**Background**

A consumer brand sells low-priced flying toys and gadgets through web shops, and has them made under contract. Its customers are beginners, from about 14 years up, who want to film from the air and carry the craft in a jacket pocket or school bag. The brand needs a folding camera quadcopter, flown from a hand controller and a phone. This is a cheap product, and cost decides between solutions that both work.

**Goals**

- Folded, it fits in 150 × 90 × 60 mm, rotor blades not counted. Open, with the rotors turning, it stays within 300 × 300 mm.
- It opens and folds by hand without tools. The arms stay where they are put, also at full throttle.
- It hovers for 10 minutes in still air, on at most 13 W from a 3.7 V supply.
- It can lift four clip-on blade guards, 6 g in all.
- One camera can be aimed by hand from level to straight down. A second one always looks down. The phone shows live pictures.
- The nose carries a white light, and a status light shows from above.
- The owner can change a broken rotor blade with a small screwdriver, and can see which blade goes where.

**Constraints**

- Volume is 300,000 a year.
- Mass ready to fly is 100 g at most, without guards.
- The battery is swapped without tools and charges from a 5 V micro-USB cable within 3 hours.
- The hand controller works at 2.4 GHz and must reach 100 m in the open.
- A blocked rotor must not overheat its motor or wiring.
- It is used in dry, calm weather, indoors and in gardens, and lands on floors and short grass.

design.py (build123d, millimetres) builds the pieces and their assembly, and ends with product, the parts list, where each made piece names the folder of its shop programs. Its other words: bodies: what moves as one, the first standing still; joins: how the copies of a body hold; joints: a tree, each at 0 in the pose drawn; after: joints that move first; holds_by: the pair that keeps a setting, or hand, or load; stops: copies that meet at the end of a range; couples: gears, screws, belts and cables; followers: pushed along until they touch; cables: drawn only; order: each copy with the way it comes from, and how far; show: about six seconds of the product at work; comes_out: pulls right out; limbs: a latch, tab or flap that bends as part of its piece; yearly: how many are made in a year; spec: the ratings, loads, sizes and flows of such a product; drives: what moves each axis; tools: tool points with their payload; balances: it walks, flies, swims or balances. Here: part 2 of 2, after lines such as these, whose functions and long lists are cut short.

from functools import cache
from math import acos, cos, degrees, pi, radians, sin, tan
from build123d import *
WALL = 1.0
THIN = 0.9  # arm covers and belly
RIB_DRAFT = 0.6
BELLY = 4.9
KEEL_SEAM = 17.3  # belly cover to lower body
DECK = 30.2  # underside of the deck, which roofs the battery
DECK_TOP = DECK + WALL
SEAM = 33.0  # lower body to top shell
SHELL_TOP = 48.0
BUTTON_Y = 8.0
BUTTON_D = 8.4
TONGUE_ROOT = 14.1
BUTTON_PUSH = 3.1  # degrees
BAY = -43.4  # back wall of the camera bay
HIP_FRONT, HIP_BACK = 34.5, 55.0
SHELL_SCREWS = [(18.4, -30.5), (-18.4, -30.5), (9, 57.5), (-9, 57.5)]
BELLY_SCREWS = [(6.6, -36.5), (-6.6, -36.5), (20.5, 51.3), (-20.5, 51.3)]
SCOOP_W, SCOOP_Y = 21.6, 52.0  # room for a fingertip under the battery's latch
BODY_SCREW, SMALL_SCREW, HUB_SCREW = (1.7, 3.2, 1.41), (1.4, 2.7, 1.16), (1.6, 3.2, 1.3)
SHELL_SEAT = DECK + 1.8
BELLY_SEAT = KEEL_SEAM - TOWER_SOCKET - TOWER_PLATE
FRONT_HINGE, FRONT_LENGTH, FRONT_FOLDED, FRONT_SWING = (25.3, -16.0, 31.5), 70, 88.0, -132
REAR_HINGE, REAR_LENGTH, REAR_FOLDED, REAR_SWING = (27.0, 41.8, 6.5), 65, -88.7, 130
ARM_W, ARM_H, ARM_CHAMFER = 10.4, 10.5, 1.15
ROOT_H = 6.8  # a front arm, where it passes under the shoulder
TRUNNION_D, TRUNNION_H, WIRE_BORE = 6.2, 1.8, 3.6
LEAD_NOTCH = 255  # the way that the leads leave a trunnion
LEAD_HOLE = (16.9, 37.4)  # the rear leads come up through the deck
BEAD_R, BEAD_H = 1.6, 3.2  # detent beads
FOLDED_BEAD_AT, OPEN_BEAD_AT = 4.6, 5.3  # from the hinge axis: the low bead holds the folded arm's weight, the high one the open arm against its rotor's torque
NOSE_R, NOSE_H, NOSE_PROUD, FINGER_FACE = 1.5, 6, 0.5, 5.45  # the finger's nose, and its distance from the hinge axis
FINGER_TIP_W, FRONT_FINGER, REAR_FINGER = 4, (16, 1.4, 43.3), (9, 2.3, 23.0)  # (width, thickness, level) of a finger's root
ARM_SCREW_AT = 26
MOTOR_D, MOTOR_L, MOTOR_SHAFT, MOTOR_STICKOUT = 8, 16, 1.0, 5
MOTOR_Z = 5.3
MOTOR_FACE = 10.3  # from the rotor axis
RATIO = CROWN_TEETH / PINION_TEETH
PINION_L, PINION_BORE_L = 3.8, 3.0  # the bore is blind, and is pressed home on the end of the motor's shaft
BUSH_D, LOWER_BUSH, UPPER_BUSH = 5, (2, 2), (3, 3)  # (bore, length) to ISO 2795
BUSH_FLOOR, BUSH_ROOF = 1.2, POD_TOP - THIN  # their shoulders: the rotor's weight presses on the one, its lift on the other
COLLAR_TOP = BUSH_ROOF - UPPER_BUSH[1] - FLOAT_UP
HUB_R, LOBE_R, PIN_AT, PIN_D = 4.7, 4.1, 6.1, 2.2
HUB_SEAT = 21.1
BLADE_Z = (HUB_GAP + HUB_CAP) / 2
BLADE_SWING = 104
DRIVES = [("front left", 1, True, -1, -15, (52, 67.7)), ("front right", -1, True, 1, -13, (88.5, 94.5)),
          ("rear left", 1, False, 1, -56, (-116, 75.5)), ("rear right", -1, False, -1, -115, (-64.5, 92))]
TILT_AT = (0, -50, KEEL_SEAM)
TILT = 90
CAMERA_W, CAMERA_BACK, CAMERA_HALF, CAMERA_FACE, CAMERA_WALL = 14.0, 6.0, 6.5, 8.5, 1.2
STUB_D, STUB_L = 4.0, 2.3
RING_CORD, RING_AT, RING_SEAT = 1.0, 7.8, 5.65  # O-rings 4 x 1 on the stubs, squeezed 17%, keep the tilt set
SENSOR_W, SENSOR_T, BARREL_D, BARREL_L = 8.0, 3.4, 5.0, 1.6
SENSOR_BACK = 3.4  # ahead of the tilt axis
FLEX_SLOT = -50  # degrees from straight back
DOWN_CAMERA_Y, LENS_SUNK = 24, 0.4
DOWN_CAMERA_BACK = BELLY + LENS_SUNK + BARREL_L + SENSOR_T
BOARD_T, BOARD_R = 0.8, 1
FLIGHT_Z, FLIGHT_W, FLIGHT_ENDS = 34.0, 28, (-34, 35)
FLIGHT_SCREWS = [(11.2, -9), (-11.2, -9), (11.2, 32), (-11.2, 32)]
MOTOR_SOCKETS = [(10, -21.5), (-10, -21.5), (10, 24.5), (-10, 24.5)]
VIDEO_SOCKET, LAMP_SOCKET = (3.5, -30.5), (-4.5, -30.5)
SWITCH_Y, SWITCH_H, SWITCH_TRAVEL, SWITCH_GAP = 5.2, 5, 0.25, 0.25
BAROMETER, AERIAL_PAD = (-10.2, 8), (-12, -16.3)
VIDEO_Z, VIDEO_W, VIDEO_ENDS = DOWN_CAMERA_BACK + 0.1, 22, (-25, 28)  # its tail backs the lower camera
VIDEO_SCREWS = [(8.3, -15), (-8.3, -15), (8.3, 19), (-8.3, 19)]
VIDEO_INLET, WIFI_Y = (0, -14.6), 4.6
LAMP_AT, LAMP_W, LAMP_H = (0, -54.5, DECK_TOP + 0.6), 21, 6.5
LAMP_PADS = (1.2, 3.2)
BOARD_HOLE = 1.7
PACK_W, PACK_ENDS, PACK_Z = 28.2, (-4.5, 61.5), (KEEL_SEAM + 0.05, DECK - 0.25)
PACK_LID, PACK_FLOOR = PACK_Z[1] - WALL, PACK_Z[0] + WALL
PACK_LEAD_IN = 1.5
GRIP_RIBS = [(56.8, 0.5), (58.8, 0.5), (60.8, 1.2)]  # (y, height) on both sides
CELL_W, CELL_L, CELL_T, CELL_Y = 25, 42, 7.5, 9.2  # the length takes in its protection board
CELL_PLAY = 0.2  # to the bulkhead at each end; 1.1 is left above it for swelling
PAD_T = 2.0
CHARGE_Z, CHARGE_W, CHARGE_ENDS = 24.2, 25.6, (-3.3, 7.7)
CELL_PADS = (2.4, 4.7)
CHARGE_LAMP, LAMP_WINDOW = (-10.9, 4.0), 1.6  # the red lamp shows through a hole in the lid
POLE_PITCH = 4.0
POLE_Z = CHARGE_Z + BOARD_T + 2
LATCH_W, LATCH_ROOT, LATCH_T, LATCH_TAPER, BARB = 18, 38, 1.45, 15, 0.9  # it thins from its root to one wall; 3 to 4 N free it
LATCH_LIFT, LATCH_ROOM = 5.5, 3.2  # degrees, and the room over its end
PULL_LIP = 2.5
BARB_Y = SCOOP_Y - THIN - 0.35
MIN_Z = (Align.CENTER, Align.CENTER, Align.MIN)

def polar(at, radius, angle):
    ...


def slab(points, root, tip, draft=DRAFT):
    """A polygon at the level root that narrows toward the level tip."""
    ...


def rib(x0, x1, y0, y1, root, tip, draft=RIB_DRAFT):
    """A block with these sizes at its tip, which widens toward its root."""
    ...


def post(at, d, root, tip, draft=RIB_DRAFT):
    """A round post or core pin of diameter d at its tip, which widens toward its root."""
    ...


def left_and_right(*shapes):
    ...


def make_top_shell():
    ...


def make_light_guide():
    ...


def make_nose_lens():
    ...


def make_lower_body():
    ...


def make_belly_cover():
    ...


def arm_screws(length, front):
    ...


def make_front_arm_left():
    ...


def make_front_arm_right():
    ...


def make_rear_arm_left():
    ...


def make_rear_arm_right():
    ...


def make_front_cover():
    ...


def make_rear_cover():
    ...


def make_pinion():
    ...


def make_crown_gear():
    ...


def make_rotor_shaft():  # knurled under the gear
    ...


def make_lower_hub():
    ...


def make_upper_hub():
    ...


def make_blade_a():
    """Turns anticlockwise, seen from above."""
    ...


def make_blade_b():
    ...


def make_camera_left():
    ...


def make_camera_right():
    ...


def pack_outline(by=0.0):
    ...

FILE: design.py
def pack_tub(depth=0.0):
    """The battery case as a solid, with a lead-in under its nose, or what lies so deep under its skin."""
    with BuildPart() as tub:
        add(slab(pack_outline(depth), PACK_LID, PACK_Z[0] + depth, RIB_DRAFT))
        with BuildSketch(Plane.YZ):
            y, z, size = PACK_ENDS[0] - 1, PACK_Z[0] - 1, PACK_LEAD_IN + 2 + 1.4 * depth
            Polygon((y, z), (y + size, z), (y, z + size), align=None)
        extrude(amount=PACK_W, both=True, mode=Mode.SUBTRACT)
    return tub.part


def pack_notches():
    """Mouths of the power socket in front and of the micro-USB socket at the side, and the gap over the latch."""
    usb_y, latch = sum(CHARGE_ENDS) / 2, LATCH_W / 2 + 1
    return [rib(-4.6, 4.6, PACK_ENDS[0] - 1, PACK_ENDS[0] + 1.1, PACK_LID + 1, CHARGE_Z + BOARD_T - 0.1),
            rib(PACK_W / 2 - 1.2, PACK_W / 2 + 1, usb_y - 4.2, usb_y + 4.2, PACK_LID + 1, CHARGE_Z + BOARD_T - 0.6),
            rib(-latch, latch, PACK_ENDS[1] - 1.5, PACK_ENDS[1] + 1, PACK_LID + 1, PACK_FLOOR)]


@cache
def make_battery_case():
    bottom, back, side = PACK_Z[0], PACK_ENDS[1], PACK_W / 2 - 0.6
    with BuildPart() as case:
        add(pack_tub())
        add(pack_tub(WALL), mode=Mode.SUBTRACT)
        add(left_and_right(*[rib(side, PACK_W / 2 + high, y - WALL / 2, y + WALL / 2, PACK_LID, bottom) for y, high in GRIP_RIBS]))
        add(left_and_right(*[rib(7.5, side, y - WALL / 2, y + WALL / 2, PACK_FLOOR, CHARGE_Z) for y in (CHARGE_ENDS[0] + 2, CHARGE_ENDS[1] - 2)]))
        # the bulkhead stops the cell and backs the charge board; the cell's leads lie in its notch
        face = CELL_Y - CELL_PLAY - 0.1
        add(rib(-side, side, face - THIN, face, PACK_FLOOR, PACK_LID))
        add(rib(-CELL_PADS[0] - 1, CELL_PADS[0] + 1, face - 2, face + 1, PACK_LID, PACK_FLOOR + 1.5), mode=Mode.SUBTRACT)
        add(pack_notches(), mode=Mode.SUBTRACT)
        # the latch is a tongue of the floor, with a rib across its root
        add(rib(-side, side, LATCH_ROOT - 1.2, LATCH_ROOT - 0.2, PACK_FLOOR, PACK_FLOOR + PAD_T - 0.5))
        with BuildSketch(Plane.YZ):
            Polygon((LATCH_ROOT - 0.5, PACK_FLOOR), (LATCH_ROOT + LATCH_TAPER, PACK_FLOOR), (LATCH_ROOT - 0.5, bottom + LATCH_T), align=None)
            Polygon((BARB_Y - 3.5, bottom), (BARB_Y - 0.5, bottom - BARB), (BARB_Y, bottom - BARB), (BARB_Y, bottom), align=None)
            Polygon((back - 1.5, bottom), (back - 1.3, bottom - PULL_LIP), (back - 0.3, bottom - PULL_LIP), (back - 0.2, bottom), align=None)
            for y in (back - 6.5, back - 4):  # ridges for the fingertip
                Polygon((y - 0.7, bottom), (y - 0.3, bottom - 0.5), (y + 0.3, bottom - 0.5), (y + 0.7, bottom), align=None)
        extrude(amount=LATCH_W / 2, both=True)
        add(left_and_right(rib(LATCH_W / 2, LATCH_W / 2 + 1, LATCH_ROOT, back + 1, bottom, PACK_FLOOR, 0)), mode=Mode.SUBTRACT)
    return case.part


@cache
def make_battery_lid():
    side, front, back = PACK_W / 2 - WALL - 0.08, PACK_ENDS[0] + WALL + 0.08, PACK_ENDS[1] - WALL - 0.08
    usb_y, cell_end, latch = sum(CHARGE_ENDS) / 2, CELL_Y + CELL_L + CELL_PLAY + 0.1, LATCH_W / 2 + 0.8
    with BuildPart() as lid:
        add(slab(pack_outline(), PACK_LID, PACK_Z[1], 2))
        chamfer(lid.edges().group_by(Axis.Z)[-1].sort_by(Axis.Y)[0], 0.5)
        tongues = [(6, 11, front, front + WALL), (latch + 0.7, side, back - WALL, back), (side - WALL, side, back - 7.5, back - 3), (side - WALL, side, CELL_Y + 1, CELL_Y + 4)]
        add(left_and_right(*[rib(*tongue, PACK_LID, PACK_LID - 1.0, 0) for tongue in tongues]))  # they locate it while the solvent sets
        # four ribs hold the charge board down, and a tab closes the notch over the USB socket
        add(left_and_right(*[rib(6.5, 10.5, y, y + THIN, PACK_LID, CHARGE_Z + BOARD_T) for y in (CHARGE_ENDS[0], CHARGE_ENDS[1] - THIN)]))
        add(rib(side + 0.1, PACK_W / 2 - 0.1, usb_y - 4, usb_y + 4, PACK_LID, PACK_LID - 0.9, 0))
        # a box: its front stops the cell, and its back closes the gap over the latch and keeps a finger from bending it too far
        add(rib(-latch, latch, cell_end, PACK_ENDS[1] - 0.2, PACK_LID, PACK_FLOOR + LATCH_ROOM))
        add(rib(THIN - latch + 0.1, latch - THIN - 0.1, cell_end + WALL, PACK_ENDS[1] - 0.2 - WALL, PACK_FLOOR + LATCH_ROOM, PACK_LID), mode=Mode.SUBTRACT)
        add(post(CHARGE_LAMP, LAMP_WINDOW, PACK_Z[1], PACK_LID), mode=Mode.SUBTRACT)
    return lid.part


def board(width, ends, holes=()):
    with BuildPart() as bare:
        with BuildSketch():
            with Locations((0, sum(ends) / 2)):
                RectangleRounded(width, ends[1] - ends[0], BOARD_R)
            for at in holes:
                with Locations(at):
                    Circle(BOARD_HOLE / 2, mode=Mode.SUBTRACT)
        extrude(amount=BOARD_T)
    return bare.part


def make_flight_board():
    return board(FLIGHT_W, FLIGHT_ENDS, FLIGHT_SCREWS)


def make_video_board():
    return board(VIDEO_W, VIDEO_ENDS, VIDEO_SCREWS)


def make_lamp_board():
    return board(LAMP_W, (0, LAMP_H))


def make_charge_board():
    return board(CHARGE_W, CHARGE_ENDS)


def foam_pad(width, length, thickness):
    with BuildPart() as pad:
        with BuildSketch():
            RectangleRounded(width, length, 1)
        extrude(amount=thickness)
    return pad.part


BAROMETER_PAD, CELL_PAD = (5, 5, 3), (20, 26, PAD_T)


def make_barometer_pad():
    return foam_pad(*BAROMETER_PAD)


def make_cell_pad():
    return foam_pad(*CELL_PAD)


# Bought parts


def screw(size, length, pointed=True):
    d, head_d, head_h = size
    tip = [(0.15, -length), (d / 2, 0.8 * d - length)] if pointed else [(d / 2 - 0.2, -length), (d / 2, 0.2 - length)]
    with BuildPart() as part:
        with BuildSketch(Plane.XZ):
            Polygon((0, -length), *tip, (d / 2, 0), (head_d / 2, 0), (head_d / 2, 0.55 * head_h), (0.34 * head_d, head_h), (0, head_h), align=None)
        revolve(axis=Axis.Z)
        with BuildSketch(Plane.XY.offset(head_h)):
            Rectangle(d, 0.4)
            Rectangle(0.4, d)
        extrude(amount=-0.7, mode=Mode.SUBTRACT)
    return part.part


def make_motor_can():
    with BuildPart() as can:
        with Locations((0, 0, -MOTOR_L)):
            Cylinder(MOTOR_D / 2, MOTOR_L, align=MIN_Z)
        fillet(can.edges().group_by(Axis.Z)[-1], 0.4)
        Cylinder(1.25, 0.5, align=MIN_Z)
        add([post((0, 0), MOTOR_D - 1, -MOTOR_L, 0.4 - MOTOR_L, 0), post((0, 0), MOTOR_SHAFT + 0.06, 0.5, 2 - MOTOR_L, 0)], mode=Mode.SUBTRACT)
    return can.part


def make_motor_shaft():
    with BuildPart() as shaft:
        add(post((0, 0), MOTOR_SHAFT, 3 - MOTOR_L, MOTOR_STICKOUT, 0))
        chamfer(shaft.edges().group_by(Axis.Z)[-1], 0.1)
    return shaft.part


def bush(bore, length):
    with BuildPart() as part:
        Cylinder(BUSH_D / 2, length, align=MIN_Z)
        Cylinder(bore / 2, length, align=MIN_Z, mode=Mode.SUBTRACT)
        chamfer(part.edges().filter_by(GeomType.CIRCLE), 0.1)
    return part.part


def make_o_ring():
    with BuildPart() as ring:
        Torus((STUB_D + RING_CORD) / 2, RING_CORD / 2)
    return ring.part


def make_camera_module():
    """The lens looks along +z from the back of the sensor."""
    with BuildPart() as module:
        Box(SENSOR_W, SENSOR_W, SENSOR_T, align=MIN_Z)
        Cylinder(BARREL_D / 2, SENSOR_T + BARREL_L, align=MIN_Z)
        add(post((0, 0), 1.6, SENSOR_T + BARREL_L, SENSOR_T + BARREL_L - 0.4, 60), mode=Mode.SUBTRACT)
    return module.part


def make_cell():
    with BuildPart() as cell:
        Box(CELL_W, CELL_L, CELL_T, align=(Align.CENTER, Align.MIN, Align.MIN))
        fillet(cell.edges().filter_by(Axis.Y), 2.5)
    return cell.part


def make_switch_body():
    with BuildPart() as body:
        Box(6, 6, 3.5, align=MIN_Z)
        with GridLocations(0, 4.5, 1, 2):
            Box(9, 0.7, 0.3, align=MIN_Z)
        add(post((0, 0), 3.7, 3.5, 2.2, 0), mode=Mode.SUBTRACT)
    return body.part


def make_switch_plunger():
    with BuildPart() as plunger:
        add(post((0, 0), 3.5, 2.2 + SWITCH_TRAVEL, SWITCH_H, 0))
        chamfer(plunger.edges().group_by(Axis.Z)[-1], 0.15)
    return plunger.part


# Upright sockets and their plugs: (width, depth, height, floor, height with the plug)
PH2, SH2, SH5 = (5.9, 4.5, 6.0, 1.6, 7.6), (4.0, 2.9, 4.25, 1.3, 6.2), (7.0, 2.9, 4.25, 1.3, 6.2)


def socket(size):
    width, depth, height, floor, _ = size
    with BuildPart() as part:
        Box(width, depth, height, align=MIN_Z)
        with Locations((0, 0, floor)):
            Box(width - 1, depth - 1, height, align=MIN_Z, mode=Mode.SUBTRACT)
            with Locations((0, -depth / 2)):
                Box(1.1, 1.2, height, align=MIN_Z, mode=Mode.SUBTRACT)  # keyway
    return part.part


def plug(size):
    width, depth, height, floor, top = size
    with BuildPart() as part:
        with Locations((0, 0, floor)):
            Box(width - 0.96, depth - 1, top - floor, align=MIN_Z)
            with Locations((0, 0.5 - depth / 2)):
                Box(1.0, 0.9, top - floor, align=MIN_Z)  # key
        with Locations((0, 0, top - 0.7)):
            Box(width, depth - 1, 0.7, align=MIN_Z)
    return part.part


def make_power_plug():
    """Hangs under the flight board; its two blades point into the battery."""
    with BuildPart() as part:
        add(rib(-4.5, 4.5, -3.85, -0.2, FLIGHT_Z, POLE_Z - 2, 0))
        add(left_and_right(rib(POLE_PITCH / 2 - 1.2, POLE_PITCH / 2 + 1.2, -0.2, 4, POLE_Z - 0.25, POLE_Z + 0.25, 0)))
    return part.part


def make_power_socket():
    with BuildPart() as part:
        add(rib(-4.5, 4.5, 0, 6, POLE_Z - 2, POLE_Z + 1.9, 0))
        add(left_and_right(rib(POLE_PITCH / 2 - 1.3, POLE_PITCH / 2 + 1.3, 0, 4.6, POLE_Z - 0.27, POLE_Z + 0.27, 0)), mode=Mode.SUBTRACT)
    return part.part


# Places


def arm_place(side, front):
    (x, y, z), folded = (FRONT_HINGE, FRONT_FOLDED) if front else (REAR_HINGE, REAR_FOLDED)
    return Location((side * x, y, z), (0, 0, folded if side > 0 else 180 - folded))


def spot(place, *point):
    return list((place * Pos(*point)).position)


def way(place, *direction):
    return list((place * Pos(*direction)).position - place.position)


ARMS = [arm_place(side, front) for _, side, front, *_ in DRIVES]
LENGTHS = [FRONT_LENGTH if front else REAR_LENGTH for _, _, front, *_ in DRIVES]
PODS = [place * Pos(length, 0) for place, length in zip(ARMS, LENGTHS)]
MOTORS = [place * Location((-MOTOR_FACE, 0, MOTOR_Z), (0, 90, 0)) for place in PODS]
HUBS = [Location(place.position, (0, 0, drive[4])) for place, drive in zip(PODS, DRIVES)]
BLADES = [[Location(spot(hub, x, 0, BLADE_Z), (0, 0, angle)) for x, angle in zip((PIN_AT, -PIN_AT), drive[5])] for hub, drive in zip(HUBS, DRIVES)]
COVER_SCREWS = [place * Location(at, (180, 0, 0)) for place, length, drive in zip(ARMS, LENGTHS, DRIVES)
                for at in (*[(x, y, 0) for x, y in arm_screws(length, drive[2])], (ARM_SCREW_AT, 0, 1.3))]
CAMERA = Location(Plane(TILT_AT, x_dir=(0, 1, 0), z_dir=(1, 0, 0)))
FLIGHT_TOP = FLIGHT_Z + BOARD_T
MOTOR_PLUGS = [Location((x, y, FLIGHT_TOP), (0, 0, 90 if y > 0 else -90)) for x, y in MOTOR_SOCKETS]  # pin 1, the plus, lies toward the board's middle
VIDEO_PLUGS = [Pos(*VIDEO_SOCKET, FLIGHT_TOP), Pos(*VIDEO_INLET, VIDEO_Z + BOARD_T)]
LAMP_PLUG = Pos(*LAMP_SOCKET, FLIGHT_TOP)

if __name__ == "__main__":
    blade_a, blade_b, can, motor_shaft = make_blade_a(), make_blade_b(), make_motor_can(), make_motor_shaft()
    lower_bush, upper_bush = bush(*LOWER_BUSH), bush(*UPPER_BUSH)
    body_screw, cover_screw, board_screw, hub_screw = screw(BODY_SCREW, 6), screw(SMALL_SCREW, 5), screw(SMALL_SCREW, 4), screw(HUB_SCREW, 5, pointed=False)
    camera_module = make_camera_module()
    assembly = Compound(children=[
        Location() * make_lower_body(),  # Lower body-1
        Location() * make_top_shell(),  # Top shell-1
        Location() * make_light_guide(),  # Light guide-1
        Location() * make_nose_lens(),  # Nose lens-1
        Location() * make_belly_cover(),  # Belly cover-1
        *[Location((*at, SHELL_SEAT), (180, 0, 0)) * body_screw for at in SHELL_SCREWS],  # Body screw
        *[Location((*at, BELLY_SEAT), (180, 0, 0)) * body_screw for at in BELLY_SCREWS],  # Body screw
        ARMS[0] * make_front_arm_left(),  # Front arm left-1
        ARMS[1] * make_front_arm_right(),  # Front arm right-1
        ARMS[2] * make_rear_arm_left(),  # Rear arm left-1
        ARMS[3] * make_rear_arm_right(),  # Rear arm right-1
        *[place * make_front_cover() for place in ARMS[:2]],  # Front cover
        *[place * make_rear_cover() for place in ARMS[2:]],  # Rear cover
        *[place * cover_screw for place in COVER_SCREWS],  # Cover screw
        *[place * can for place in MOTORS],  # Motor can
        *[place * motor_shaft for place in MOTORS],  # Motor shaft
        *[place * Pos(Z=MOTOR_STICKOUT - PINION_BORE_L) * make_pinion() for place in MOTORS],  # Pinion
        *[place * make_crown_gear() for place in PODS],  # Crown gear
        *[place * Pos(Z=BUSH_FLOOR) * lower_bush for place in PODS],  # Bush
        *[place * Pos(Z=BUSH_ROOF - UPPER_BUSH[1]) * upper_bush for place in PODS],  # Upper bush
        *[place * make_rotor_shaft() for place in HUBS],  # Rotor shaft
        *[place * make_lower_hub() for place in HUBS],  # Lower hub
        *[place * make_upper_hub() for place in HUBS],  # Upper hub
        *[place * Pos(Z=HUB_SEAT) * hub_screw for place in HUBS],  # Hub screw
        *[place * blade_a for place in (*BLADES[1], *BLADES[2])],  # Blade A
        *[place * blade_b for place in (*BLADES[0], *BLADES[3])],  # Blade B
        CAMERA * make_camera_left(),  # Camera housing left-1
        CAMERA * make_camera_right(),  # Camera housing right-1
        *[CAMERA * Pos(Z=side * RING_AT) * make_o_ring() for side in (1, -1)],  # O-ring
        Location((0, TILT_AT[1] - SENSOR_BACK, TILT_AT[2]), (90, 0, 0)) * camera_module,  # Camera module-1
        Location((0, DOWN_CAMERA_Y, DOWN_CAMERA_BACK), (180, 0, 0)) * camera_module,  # Camera module-2
        Pos(Z=FLIGHT_Z) * make_flight_board(),  # Flight board-1
        Pos(Z=VIDEO_Z) * make_video_board(),  # Video board-1
        Location(LAMP_AT, (90, 0, 0)) * make_lamp_board(),  # Lamp board-1
        *[Pos(*at, FLIGHT_TOP) * board_screw for at in FLIGHT_SCREWS],  # Board screw
        *[Pos(*at, VIDEO_Z + BOARD_T) * board_screw for at in VIDEO_SCREWS],  # Board screw
        Pos(0, SWITCH_Y, FLIGHT_TOP) * make_switch_body(),  # Power switch-1
        Pos(0, SWITCH_Y, FLIGHT_TOP) * make_switch_plunger(),  # Switch plunger-1
        Pos(*BAROMETER, FLIGHT_TOP) * make_barometer_pad(),  # Barometer pad-1
        *[place * socket(PH2) for place in MOTOR_PLUGS],  # Motor socket
        *[place * plug(PH2) for place in MOTOR_PLUGS],  # Motor plug
        *[place * socket(SH5) for place in VIDEO_PLUGS],  # Video socket
        *[place * plug(SH5) for place in VIDEO_PLUGS],  # Video plug
        LAMP_PLUG * socket(SH2),  # Lamp socket-1
        LAMP_PLUG * plug(SH2),  # Lamp plug-1
        Pos(Y=PACK_ENDS[0]) * make_power_plug(),  # Power plug-1
        Location() * make_battery_case(),  # Battery case-1
        Location() * make_battery_lid(),  # Battery lid-1
        Pos(0, CELL_Y + 1 + CELL_PAD[1] / 2, PACK_FLOOR) * make_cell_pad(),  # Cell pad-1
        Pos(0, CELL_Y, PACK_FLOOR + PAD_T) * make_cell(),  # Cell-1
        Pos(Z=CHARGE_Z) * make_charge_board(),  # Charge board-1
        Pos(Y=PACK_ENDS[0]) * make_power_socket(),  # Power socket-1
    ])

# Electrics
# Rail VBAT: the cell, 3.7 V (4.2 full), 3.4 A in hover and 6.8 A at full throttle, by 20 AWG leads, the charge board and the 10 A blade connector to the flight board.
# Rail +3V0: 300 mA regulator on the flight board, started by the button and held by the controller; feeds controller, inertial sensor, barometer and radio.
# Rail +3V3: 600 mA regulator on the video board, behind a step-up stage that holds 4 V down to 2.5 V at the cell; from VBAT by a 750 mA resettable fuse and the five-core lead; feeds Wi-Fi and cameras.
# Rails +2V8 and +1V2: two 250 mA regulators on +3V3, for the cameras' sensors and cores. The cameras send JPEG frames, 5 Mbit/s at 720p and 15 a second, and one films at a time.
# The five-core lead also carries this rail's enable and serial data both ways: the phone's commands to the controller, and the craft's state back.
# Rail VBUS: 5 V from the micro-USB socket, 300 mA into the cell.
# Motors: 1.0 A in hover and 1.6 A at full throttle, each by one 5 A MOSFET with a flywheel diode, a 2 A plug with its plus on pin 1, and 28 AWG leads through the arm's trunnion.
# A blocked motor would draw 5.4 A. The controller reads a 50 milliohm shunt under each MOSFET in every pulse, holds the current to 2 A, and stops all four after 0.3 s at that limit.
# A motor comes with its plug on: its leads are laid in through the slit of the arm's root, and at the rear through the slit of keel and deck.
# Nose lamp: 2 x 8 mA from the same fuse, switched with the two blue lamps by a MOSFET. Cameras: one 20-way flex each, 6 wide. Barometer and inertial sensor: I2C, on the board.
# There are no brakes, encoders or fans. The controller stops the motors at their gates; pulling the battery isolates everything.
UP, DOWN, AFT, FORE = [0, 0, 1], [0, 0, -1], [0, 1, 0], [0, -1, 0]


def motor_lead(k, pole, colour):
    name, side, front = DRIVES[k][:3]
    place, v, (x, y) = ARMS[k], pole * side, MOTOR_SOCKETS[k]
    top, inward = ROOT_H if front else ARM_H, way(place, -1, 0, 0)
    in_arm = [(LENGTHS[k] - MOTOR_FACE - MOTOR_L + 0.4, 1.6 * v, MOTOR_Z), (ARM_SCREW_AT, 2.8 * v, 4.4), (9, 0.5 * v, 3.4), (2.6, 0.5 * v, 3.2)]
    through = [[f"{name} arm", spot(place, *point), inward] for point in in_arm] + [[f"{name} arm", spot(place, 0, 0.5 * v, 5.8), UP]]
    hinge, out = FRONT_HINGE if front else REAR_HINGE, (*polar((0, 0), 1, LEAD_NOTCH), 0)
    turn = pole if front else -pole
    beside = polar(hinge, 0.5 * turn, LEAD_NOTCH - 90)
    level, plug_top, finger = hinge[2] + top + TRUNNION_H + 0.6, FLIGHT_TOP + PH2[-1], hinge[0] - FINGER_FACE - 1
    way_in = [((*polar(beside, 2.7, LEAD_NOTCH), level), out), ((*polar(beside, 4.4, LEAD_NOTCH), level + 0.1), (*polar((0, 0), 1, LEAD_NOTCH - 25), 0.1))]
    if front:
        way_in += [((finger, hinge[1] - FRONT_FINGER[0] / 2 - 1.5 + 0.5 * turn, level + 0.8), (-1, 0, 0.2))]
    else:
        way_in += [((finger, HIP_FRONT + 1.9, level + 1.5 + 0.6 * turn), (-0.8, 0, 0.6))]
        way_in += [((LEAD_HOLE[0], LEAD_HOLE[1] + 0.6 * turn, DECK - 1.5), UP), ((LEAD_HOLE[0], LEAD_HOLE[1] + 0.6 * turn, SEAM), UP), ((16, y + 4 + turn, 41), (-0.2, -0.7, 0.7))]
    way_in += [((x * side + 2.5, y + turn, plug_top + 2.5), (-1, 0, 0)), ((x * side, y + turn, plug_top), DOWN)]
    through += [["frame", [side * p[0], p[1], p[2]], [side * d[0], d[1], d[2]]] for p, d in way_in]
    return {"d": 0.8, "finish": f"{colour} plastic", "through": through}


def wire(d, colour, body, *points):
    return {"d": d, "finish": f"{colour} plastic", "through": [[body, list(point), list(direction)] for point, direction in points]}


def cables():
    signal_top, video_top, flex_z = FLIGHT_TOP + SH5[-1], VIDEO_Z + BOARD_T + SH5[-1], VIDEO_Z + BOARD_T + 1
    colours = {1: ("white", "black"), -1: ("red", "blue")}  # plus, minus
    leads = [motor_lead(k, pole, colour) for k, drive in enumerate(DRIVES) for pole, colour in zip((1, -1), colours[drive[3]])]
    (x, y), (inlet_x, inlet_y) = VIDEO_SOCKET, VIDEO_INLET
    for pin, colour in zip((2, 1, 0, -1, -2), ("red", "black", "yellow", "white", "green")):
        leads.append(wire(0.6, colour, "frame", ((x + pin, y, signal_top), UP), ((x + pin, y - 2.8, signal_top + 2.6), FORE), ((x + pin - 0.5, y - 6, signal_top - 1), DOWN),
                          ((pin + 1, y - 6.5, DECK), DOWN), ((inlet_x + pin, inlet_y - 5, video_top + 4.5), AFT), ((inlet_x + pin, inlet_y, video_top), DOWN)))
    x, y = LAMP_SOCKET
    for pole, colour in ((1, "red"), (-1, "black")):
        leads.append(wire(0.6, colour, "frame", ((x + pole / 2, y, signal_top), UP), ((x + pole / 2, y - 2.8, signal_top + 2.4), FORE),
                          ((pole * LAMP_PADS[0], LAMP_AT[1], LAMP_AT[2] + LAMP_PADS[1]), FORE)))
    flex = wire(0.3, "amber", "camera", ((0, TILT_AT[1] - SENSOR_BACK, TILT_AT[2] - 1), AFT), (spot(CAMERA, *polar((0, 0), CAMERA_BACK - 0.5, FLEX_SLOT), 0), (0, *polar((0, 0), 1, FLEX_SLOT))))
    flex["through"] += wire(0.3, "amber", "frame", ((0, BAY + 0.5, KEEL_SEAM - 3), (0, 0.6, 0.8)), ((0, BAY + 5, KEEL_SEAM + 3), AFT),
                            ((0, VIDEO_ENDS[0] - 5, flex_z), AFT), ((0, VIDEO_ENDS[0] + 0.5, flex_z), AFT))["through"]
    leads += [flex, wire(0.3, "amber", "frame", ((0, DOWN_CAMERA_Y + SENSOR_W / 2, DOWN_CAMERA_BACK - 0.4), AFT), ((0, SCOOP_Y - 8, BELLY + 3), AFT), ((0, SCOOP_Y - 5, VIDEO_Z + 0.5), UP),
                         ((0, SCOOP_Y - 8, flex_z + 1.5), FORE), ((0, VIDEO_ENDS[1] + 5, flex_z), FORE), ((0, VIDEO_ENDS[1] - 0.5, flex_z), FORE))]
    leads.append(wire(0.5, "white", "frame", ((*AERIAL_PAD, FLIGHT_TOP), UP), ((-14.5, AERIAL_PAD[1] + 4, FLIGHT_TOP + 2.5), AFT), ((-15.5, 14, DECK_TOP + 0.3), AFT)))
    leads.append(wire(0.8, "grey", "frame", ((5, WIFI_Y + 5, VIDEO_Z + BOARD_T + 2.8), AFT), ((8, VIDEO_ENDS[1] + 2, VIDEO_Z + 4), AFT), ((8, SCOOP_Y - 2, BELLY + THIN + 0.5), AFT)))
    for pole, colour in ((1, "red"), (-1, "black")):
        x = pole * CELL_PADS[0]
        leads.append(wire(1.2, colour, "battery", ((x, CELL_Y, CHARGE_Z - 3), FORE), ((x, CELL_PADS[1], CHARGE_Z), UP)))
    return leads


ARM_NAMES = ["Front arm left-1", "Front arm right-1", "Rear arm left-1", "Rear arm right-1"]
COVER_NAMES = ["Front cover-1", "Front cover-2", "Rear cover-1", "Rear cover-2"]
BLADE_NAMES = [("Blade B-1", "Blade B-2"), ("Blade A-1", "Blade A-2"), ("Blade A-3", "Blade A-4"), ("Blade B-3", "Blade B-4")]
bodies, joints, joins, stops, couples, drives, limbs, followers, arm_groups, rotor_steps = {"frame": ["Lower body-1"]}, [], [], [], [], [], [], [], [], []
arms_open, blades_open, rotors_run = {}, {}, {}


def put(names, direction, travel=12):
    return {"put": [names] if isinstance(names, str) else names, "from": direction, "travel": travel}


def numbered(name, first, last):
    return [f"{name}-{n}" for n in range(first, last + 1)]

for k, (name, side, front, hand, hub_angle, blade_angles) in enumerate(DRIVES):
    n, arm_name, cover_name, along = k + 1, ARM_NAMES[k], COVER_NAMES[k], way(ARMS[k], 1, 0, 0)
    swing, hinge = (FRONT_SWING, FRONT_HINGE) if front else (REAR_SWING, REAR_HINGE)
    above, below = ("Top shell-1", "Lower body-1") if front else ("Lower body-1", "Belly cover-1")
    cover_screws, lower_bush, upper_bush = numbered("Cover screw", 4 * k + 1, 4 * n), f"Bush-{n}", f"Upper bush-{n}"
    can, motor_shaft, pinion, gear, shaft = (f"{piece}-{n}" for piece in ("Motor can", "Motor shaft", "Pinion", "Crown gear", "Rotor shaft"))
    bodies[f"{name} arm"] = [arm_name, cover_name, can, lower_bush, upper_bush, *cover_screws]
    bodies[f"{name} motor"] = [motor_shaft, pinion]
    bodies[f"{name} rotor"] = [shaft, gear, f"Lower hub-{n}", f"Upper hub-{n}", f"Hub screw-{n}"]
    joins += [[upper_bush, arm_name, "press"], [lower_bush, cover_name, "press"], [can, arm_name, "press"], [pinion, motor_shaft, "press"], [gear, shaft, "press"]]
    joins += [[f"Motor socket-{n}", "Flight board-1", "solder"], [f"Motor plug-{n}", f"Motor socket-{n}", "press"]]  # a plug holds by its contacts and two bumps
    ahead = {} if front else {f"{DRIVES[k - 2][0]} arm": abs(FRONT_SWING)}  # the front arms open first, or their legs catch the rear blades; nothing locks
    opened = {**ahead, f"{name} arm": abs(swing)}
    bent = [(angle - hub_angle - 180 * j + 180) % 360 - 180 for j, angle in enumerate(blade_angles)]  # each blade's angle from radial
    straight = {f"{name} blade {j + 1}": -angle for j, angle in enumerate(bent)}
    joints += [{"name": f"{name} arm", "type": "hinge", "on": "frame", "moves": f"{name} arm", "at": spot(ARMS[k], 0, 0, MOTOR_Z), "axis": [0, 0, side * swing / abs(swing)],
                "range": [0, abs(swing)], "holds_by": [f"{name} detent", arm_name], "lifted": True, **({} if front else {"after": ahead})},
               {"name": f"{name} rotor", "type": "hinge", "on": f"{name} arm", "moves": f"{name} rotor", "at": spot(PODS[k], 0, 0, COLLAR_TOP), "axis": [0, 0, hand], "after": opened},
               {"name": f"{name} motor", "type": "hinge", "on": f"{name} arm", "moves": f"{name} motor", "at": spot(MOTORS[k], 0, 0, 0), "axis": [hand * v for v in along]}]
    for j, blade in enumerate(straight):
        bodies[blade] = [BLADE_NAMES[k][j]]
        joints.append({"name": blade, "type": "hinge", "on": f"{name} rotor", "moves": blade, "at": spot(BLADES[k][j], 0, 0, 0), "axis": UP, "holds_by": "load",
                       "range": [-BLADE_SWING - bent[j], BLADE_SWING - bent[j]], "after": {**opened, **{b: v for b, v in straight.items() if b != blade}}})
        stops += [{"joint": blade, "at": at, "between": [BLADE_NAMES[k][j], f"Upper hub-{n}"]} for at in joints[-1]["range"]]
    stops += [{"joint": f"{name} arm", "at": at, "between": [cover_name, below]} for at in (0, abs(swing))]
    couples.append({"follows": f"{name} motor", "drive": f"{name} rotor", "ratio": RATIO, "between": [pinion, gear]})
    drives.append({"joint": f"{name} rotor", "by": [can, motor_shaft], "rated": 0.003, "peak": 0.0048, "speed": 49000})  # 0.7 mN m an ampere at 1.3 and 2 A, less 0.1 A idling; 85% through the gears
    (width, thickness, root), face = FRONT_FINGER if front else REAR_FINGER, hinge[0] - FINGER_FACE
    x0, x1 = sorted((side * (face + 0.3), side * (face - thickness - 0.3)))
    bend = degrees((OPEN_BEAD_AT + BEAD_R - FINGER_FACE + 0.05) / (root - hinge[2] - THIN - 0.2))
    limbs.append({"name": f"{name} detent", "of": above, "box": [[x0, hinge[1] - width / 2 - 0.2, hinge[2] + 0.2], [x1, hinge[1] + width / 2 + 0.2, root]],
                  "at": [(x0 + x1) / 2, hinge[1], root], "axis": [0, side, 0], "range": [0, round(bend, 1)]})
    followers.append({"joint": f"{name} detent", "between": [f"{name} detent", arm_name], "toward": -1})
    rotor_steps.append([put(f"Lower hub-{n}", UP), *[put(blade, UP) for blade in BLADE_NAMES[k][::-1]], put(f"Upper hub-{n}", UP), put(f"Hub screw-{n}", UP)])
    arm_groups += [{"group": f"{name} motor", "steps": [{"put": [can, motor_shaft]}, put(pinion, along)]},
                   {"group": f"{name} cover", "steps": [{"put": [cover_name]}, put(lower_bush, UP)]},
                   {"group": f"{name} shaft", "steps": [{"put": [shaft]}, put(gear, DOWN)]},
                   {"group": f"{name} arm", "steps": [{"put": [arm_name]}, put(upper_bush, DOWN, 15), put(f"@{name} shaft", DOWN, 20), put(f"@{name} motor", DOWN),
                                                      put(f"@{name} cover", DOWN), put(cover_screws, DOWN, 40), *([] if front else rotor_steps[k])]}]
    arms_open |= opened
    blades_open |= straight
    rotors_run[f"{name} rotor"] = 1440

GREY, BLACK, BLADE_GREY, WHITE = "#c6c8c3 plastic", "#2e2e33 plastic", "#4b4b54 plastic", "white plastic"
MOTOR = "coreless motor 816, 8 x 16, shaft 1 with knurled end, 3.7 V, 50000 rpm, 0.68 ohm, 2 A at most"
SWITCH = "tactile switch 6 x 6 x 5, surface mount, 1.6 N"


def made(name, material, finish):
    return {name: {"folder": name.lower().replace(" ", "_"), "material": material, "finish": finish}}


def bought(name, sold_as, material, finish, grams):
    return {name: {"bought": sold_as, "material": material, "finish": finish, "grams": grams}}


product = {
    "name": "Folding camera quadcopter",
    "yearly": 300000,
    "pieces": {
        **made("Top shell", "ABS", GREY), **made("Lower body", "ABS", GREY), **made("Belly cover", "ABS", GREY),
        **made("Light guide", "PC", "#2a22b4 plastic"), **made("Nose lens", "PC", "clear"),
        **made("Front arm left", "ABS", GREY), **made("Front arm right", "ABS", GREY), **made("Front cover", "ABS", GREY),
        **made("Rear arm left", "ABS", GREY), **made("Rear arm right", "ABS", GREY), **made("Rear cover", "ABS", GREY),
        **made("Pinion", "acetal (POM)", WHITE), **made("Crown gear", "acetal (POM)", WHITE),
        "Rotor shaft": {"folder": "rotor_shaft", "material": "cold-heading steel C10C", "finish": "nickel"},
        **made("Lower hub", "ABS", BLACK), **made("Upper hub", "ABS", BLACK), **made("Blade A", "PP", BLADE_GREY), **made("Blade B", "PP", BLADE_GREY),
        **made("Camera housing left", "ABS", BLACK), **made("Camera housing right", "ABS", BLACK),
        **made("Battery case", "ABS", GREY), **made("Battery lid", "ABS", GREY),
        **made("Flight board", "FR4", "blue"), **made("Video board", "FR4", "green"), **made("Lamp board", "FR4", "white"), **made("Charge board", "FR4", "green"),
        **made("Barometer pad", "foam", "black foam"), **made("Cell pad", "foam", "black foam"),
        **bought("Motor can", MOTOR, "steel, nickel plated", "nickel", 3.4), **bought("Motor shaft", MOTOR, "stainless steel", "steel", 0.15),
        **bought("Bush", "sintered bronze bush 2 x 5 x 2, ISO 2795", "sintered bronze", "bronze", 0.21),
        **bought("Upper bush", "sintered bronze bush 3 x 5 x 3, ISO 2795", "sintered bronze", "bronze", 0.25),
        "O-ring": {"bought": "ORING 4x1", "finish": "black rubber"},
        **bought("Camera module", "camera module 8 x 8 x 5, 720p with JPEG encoder, 3.3, 2.8 and 1.2 V, flex 6 wide with a 20-way tail", "plastic and glass", "black plastic", 0.35),
        **bought("Cell", "lithium polymer pouch cell 752540, 3.7 V, 650 mAh, 25 C, with 10 A protection board and thermistor", "cell in aluminium foil", "aluminium", 16),
        **bought("Power switch", SWITCH, "pa6", "black plastic", 0.25), **bought("Switch plunger", SWITCH, "pom", "grey plastic", 0.03),
        **bought("Motor socket", "JST PH socket B2B-PH-K, 2 poles, 2 A", "pa6", WHITE, 0.12), **bought("Motor plug", "JST PH plug PHR-2, 2 poles, 2 A", "pa6", "red plastic", 0.08),
        **bought("Video socket", "JST SH socket BM05B, 5 poles, 1 A", "pa6", WHITE, 0.07), **bought("Video plug", "JST SH plug SHR-05V, 5 poles, 1 A", "pa6", WHITE, 0.05),
        **bought("Lamp socket", "JST SH socket BM02B, 2 poles, 1 A", "pa6", WHITE, 0.05), **bought("Lamp plug", "JST SH plug SHR-02V, 2 poles, 1 A", "pa6", WHITE, 0.03),
        **bought("Power plug", "battery blade connector, male, 2 poles, 4 mm pitch, 10 A", "pa6", "black plastic", 0.5),
        **bought("Power socket", "battery blade connector, female, 2 poles, 4 mm pitch, 10 A", "pa6", "black plastic", 0.4),
        **{f"{name} screw": {"bought": size, "finish": "nickel"} for name, size in (("Body", "TAPPING 1.7x6"), ("Cover", "TAPPING 1.4x5"), ("Board", "TAPPING 1.4x4"), ("Hub", "ISO7045 M1.6x5"))},
    },
    "bodies": {
        **bodies,
        "camera": ["Camera housing left-1", "Camera housing right-1", "Camera module-1", "O-ring-1", "O-ring-2"],
        "battery": ["Battery case-1", "Battery lid-1", "Cell pad-1", "Cell-1", "Charge board-1", "Power socket-1"],
        "plunger": ["Switch plunger-1"],
    },
    "joins": [
        *joins,
        ["Light guide-1", "Top shell-1", "glue"], ["Lamp board-1", "Lower body-1", "glue"], ["Barometer pad-1", "Flight board-1", "glue"],
        ["Camera housing left-1", "Camera housing right-1", "glue"], ["Camera module-1", "Camera housing right-1", "glue"], ["Camera module-2", "Belly cover-1", "glue"],
        *[[part, "Flight board-1", "solder"] for part in ("Power switch-1", "Power plug-1", "Video socket-1", "Lamp socket-1")], ["Video socket-2", "Video board-1", "solder"],
        ["Video plug-1", "Video socket-1", "press"], ["Video plug-2", "Video socket-2", "press"], ["Lamp plug-1", "Lamp socket-1", "press"],  # as the motor plugs
        ["Battery lid-1", "Battery case-1", "glue"], ["Cell pad-1", "Battery case-1", "glue"], ["Cell-1", "Cell pad-1", "glue"],
        ["Charge board-1", "Battery case-1", "glue"], ["Power socket-1", "Charge board-1", "solder"],
    ],
    "joints": [
        *joints,
        {"name": "camera tilt", "type": "hinge", "on": "frame", "moves": "camera", "at": list(TILT_AT), "axis": [1, 0, 0], "range": [0, TILT], "holds_by": ["O-ring-1", "Belly cover-1"]},
        {"name": "battery", "type": "slide", "on": "frame", "moves": "battery", "at": [0, PACK_ENDS[1] / 2, sum(PACK_Z) / 2], "axis": AFT, "range": [0, 68], "comes_out": True,
         "after": {"battery latch": LATCH_LIFT}, "holds_by": ["battery latch", "Belly cover-1"]},
        {"name": "switch", "type": "slide", "on": "frame", "moves": "plunger", "at": [0, SWITCH_Y, FLIGHT_TOP + SWITCH_H], "axis": DOWN, "range": [0, SWITCH_TRAVEL]},
    ],
    "limbs": [
        *limbs,
        {"name": "power button", "of": "Top shell-1", "box": [[-BUTTON_D / 2 - 0.1, BUTTON_Y - BUTTON_D / 2 - 0.1, FLIGHT_TOP + 4], [BUTTON_D / 2 + 0.1, TONGUE_ROOT, SHELL_TOP]],
         "at": [0, TONGUE_ROOT, SHELL_TOP - 1.2], "axis": [1, 0, 0], "range": [0, BUTTON_PUSH]},
        {"name": "battery latch", "of": "Battery case-1", "box": [[-LATCH_W / 2 - 0.3, LATCH_ROOT, PACK_Z[0] - PULL_LIP - 0.3], [LATCH_W / 2 + 0.3, PACK_ENDS[1] + 0.3, PACK_Z[0] + LATCH_T + 0.1]],
         "at": [0, LATCH_ROOT, PACK_Z[0] + WALL / 2], "axis": [1, 0, 0], "range": [0, LATCH_LIFT]},
    ],
    "followers": [*followers, {"joint": "switch", "between": ["Switch plunger-1", "power button"], "toward": -1}],
    "stops": [
        *stops,
        {"joint": "camera tilt", "at": 0, "between": ["Camera housing left-1", "Lower body-1"]},
        {"joint": "camera tilt", "at": TILT, "between": ["Camera housing left-1", "Belly cover-1"]},
        {"joint": "battery", "at": 0, "between": ["Battery case-1", "Lower body-1"]},
    ],
    "couples": couples,
    "drives": drives,
    "tools": [{"on": "Belly cover-1", "at": [0, DOWN_CAMERA_Y, BELLY], "payload_kg": 0.006}],  # it carries only its four clip-on guards, at the pods, which aren't fitted here
    "balances": True,
    "cables": cables(),
    "order": [
        *arm_groups,
        {"group": "camera", "steps": [{"put": ["Camera housing right-1"]}, put("Camera module-1", [1, 0, 0]), put("Camera housing left-1", [1, 0, 0]),
                                      put("O-ring-1", [1, 0, 0]), put("O-ring-2", [-1, 0, 0])]},
        {"group": "video board", "steps": [{"put": ["Video board-1"]}, put("Video socket-2", UP), put("Video plug-2", UP)]},
        {"group": "flight board", "steps": [{"put": ["Flight board-1"]}, put(["Power switch-1", "Switch plunger-1"], UP), put("Power plug-1", DOWN),
                                            put([*numbered("Motor socket", 1, 4), "Video socket-1", "Lamp socket-1"], UP), put("Barometer pad-1", UP)]},
        {"group": "top shell", "steps": [{"put": ["Top shell-1"]}, put("Light guide-1", DOWN, 20)]},
        {"group": "charge board", "steps": [{"put": ["Charge board-1"]}, put("Power socket-1", UP)]},
        {"group": "battery", "steps": [{"put": ["Battery case-1"]}, put("Cell pad-1", UP, 15), put("Cell-1", UP, 15), put("@charge board", UP), put("Battery lid-1", UP)]},
        {"group": "belly", "steps": [{"put": ["Belly cover-1"]}, put("Camera module-2", UP, 15), put("@video board", UP, 15), put(numbered("Board screw", 5, 8), UP, 15), put("@camera", UP, 15)]},
        {"put": ["Lower body-1"]},  # it lies on its back, so that the rear leads are laid in while they are in view
        put("@rear left arm", DOWN, 25), put("@rear right arm", DOWN, 25), put("@belly", DOWN, 30), put(numbered("Body screw", 5, 8), DOWN, 20),
        put("@flight board", UP, 15), put(numbered("Board screw", 1, 4), UP), put("Lamp board-1", UP), put("Nose lens-1", UP),
        put("@front left arm", UP, 45), put("@front right arm", UP, 45), put([*numbered("Motor plug", 1, 4), "Video plug-1", "Lamp plug-1"], UP),
        put("@top shell", UP, 25), put(numbered("Body screw", 1, 4), DOWN, 40), *rotor_steps[0], *rotor_steps[1], put("@battery", AFT, 70),
    ],
    "show": [
        {"move": {arm: angle for arm, angle in arms_open.items() if arm.startswith("front")}, "seconds": 1},
        {"move": arms_open, "seconds": 1},
        {"move": {**blades_open, "power button": BUTTON_PUSH}, "seconds": 0.7},
        {"move": {"power button": 0}, "light": True, "seconds": 0.3},
        {"move": {**rotors_run, "camera tilt": 60}, "seconds": 3, "steady": True},
    ],
    "spec": {"grams": 100, "volts": 3.7, "watts": 13, "run_hours": 0.17},
}
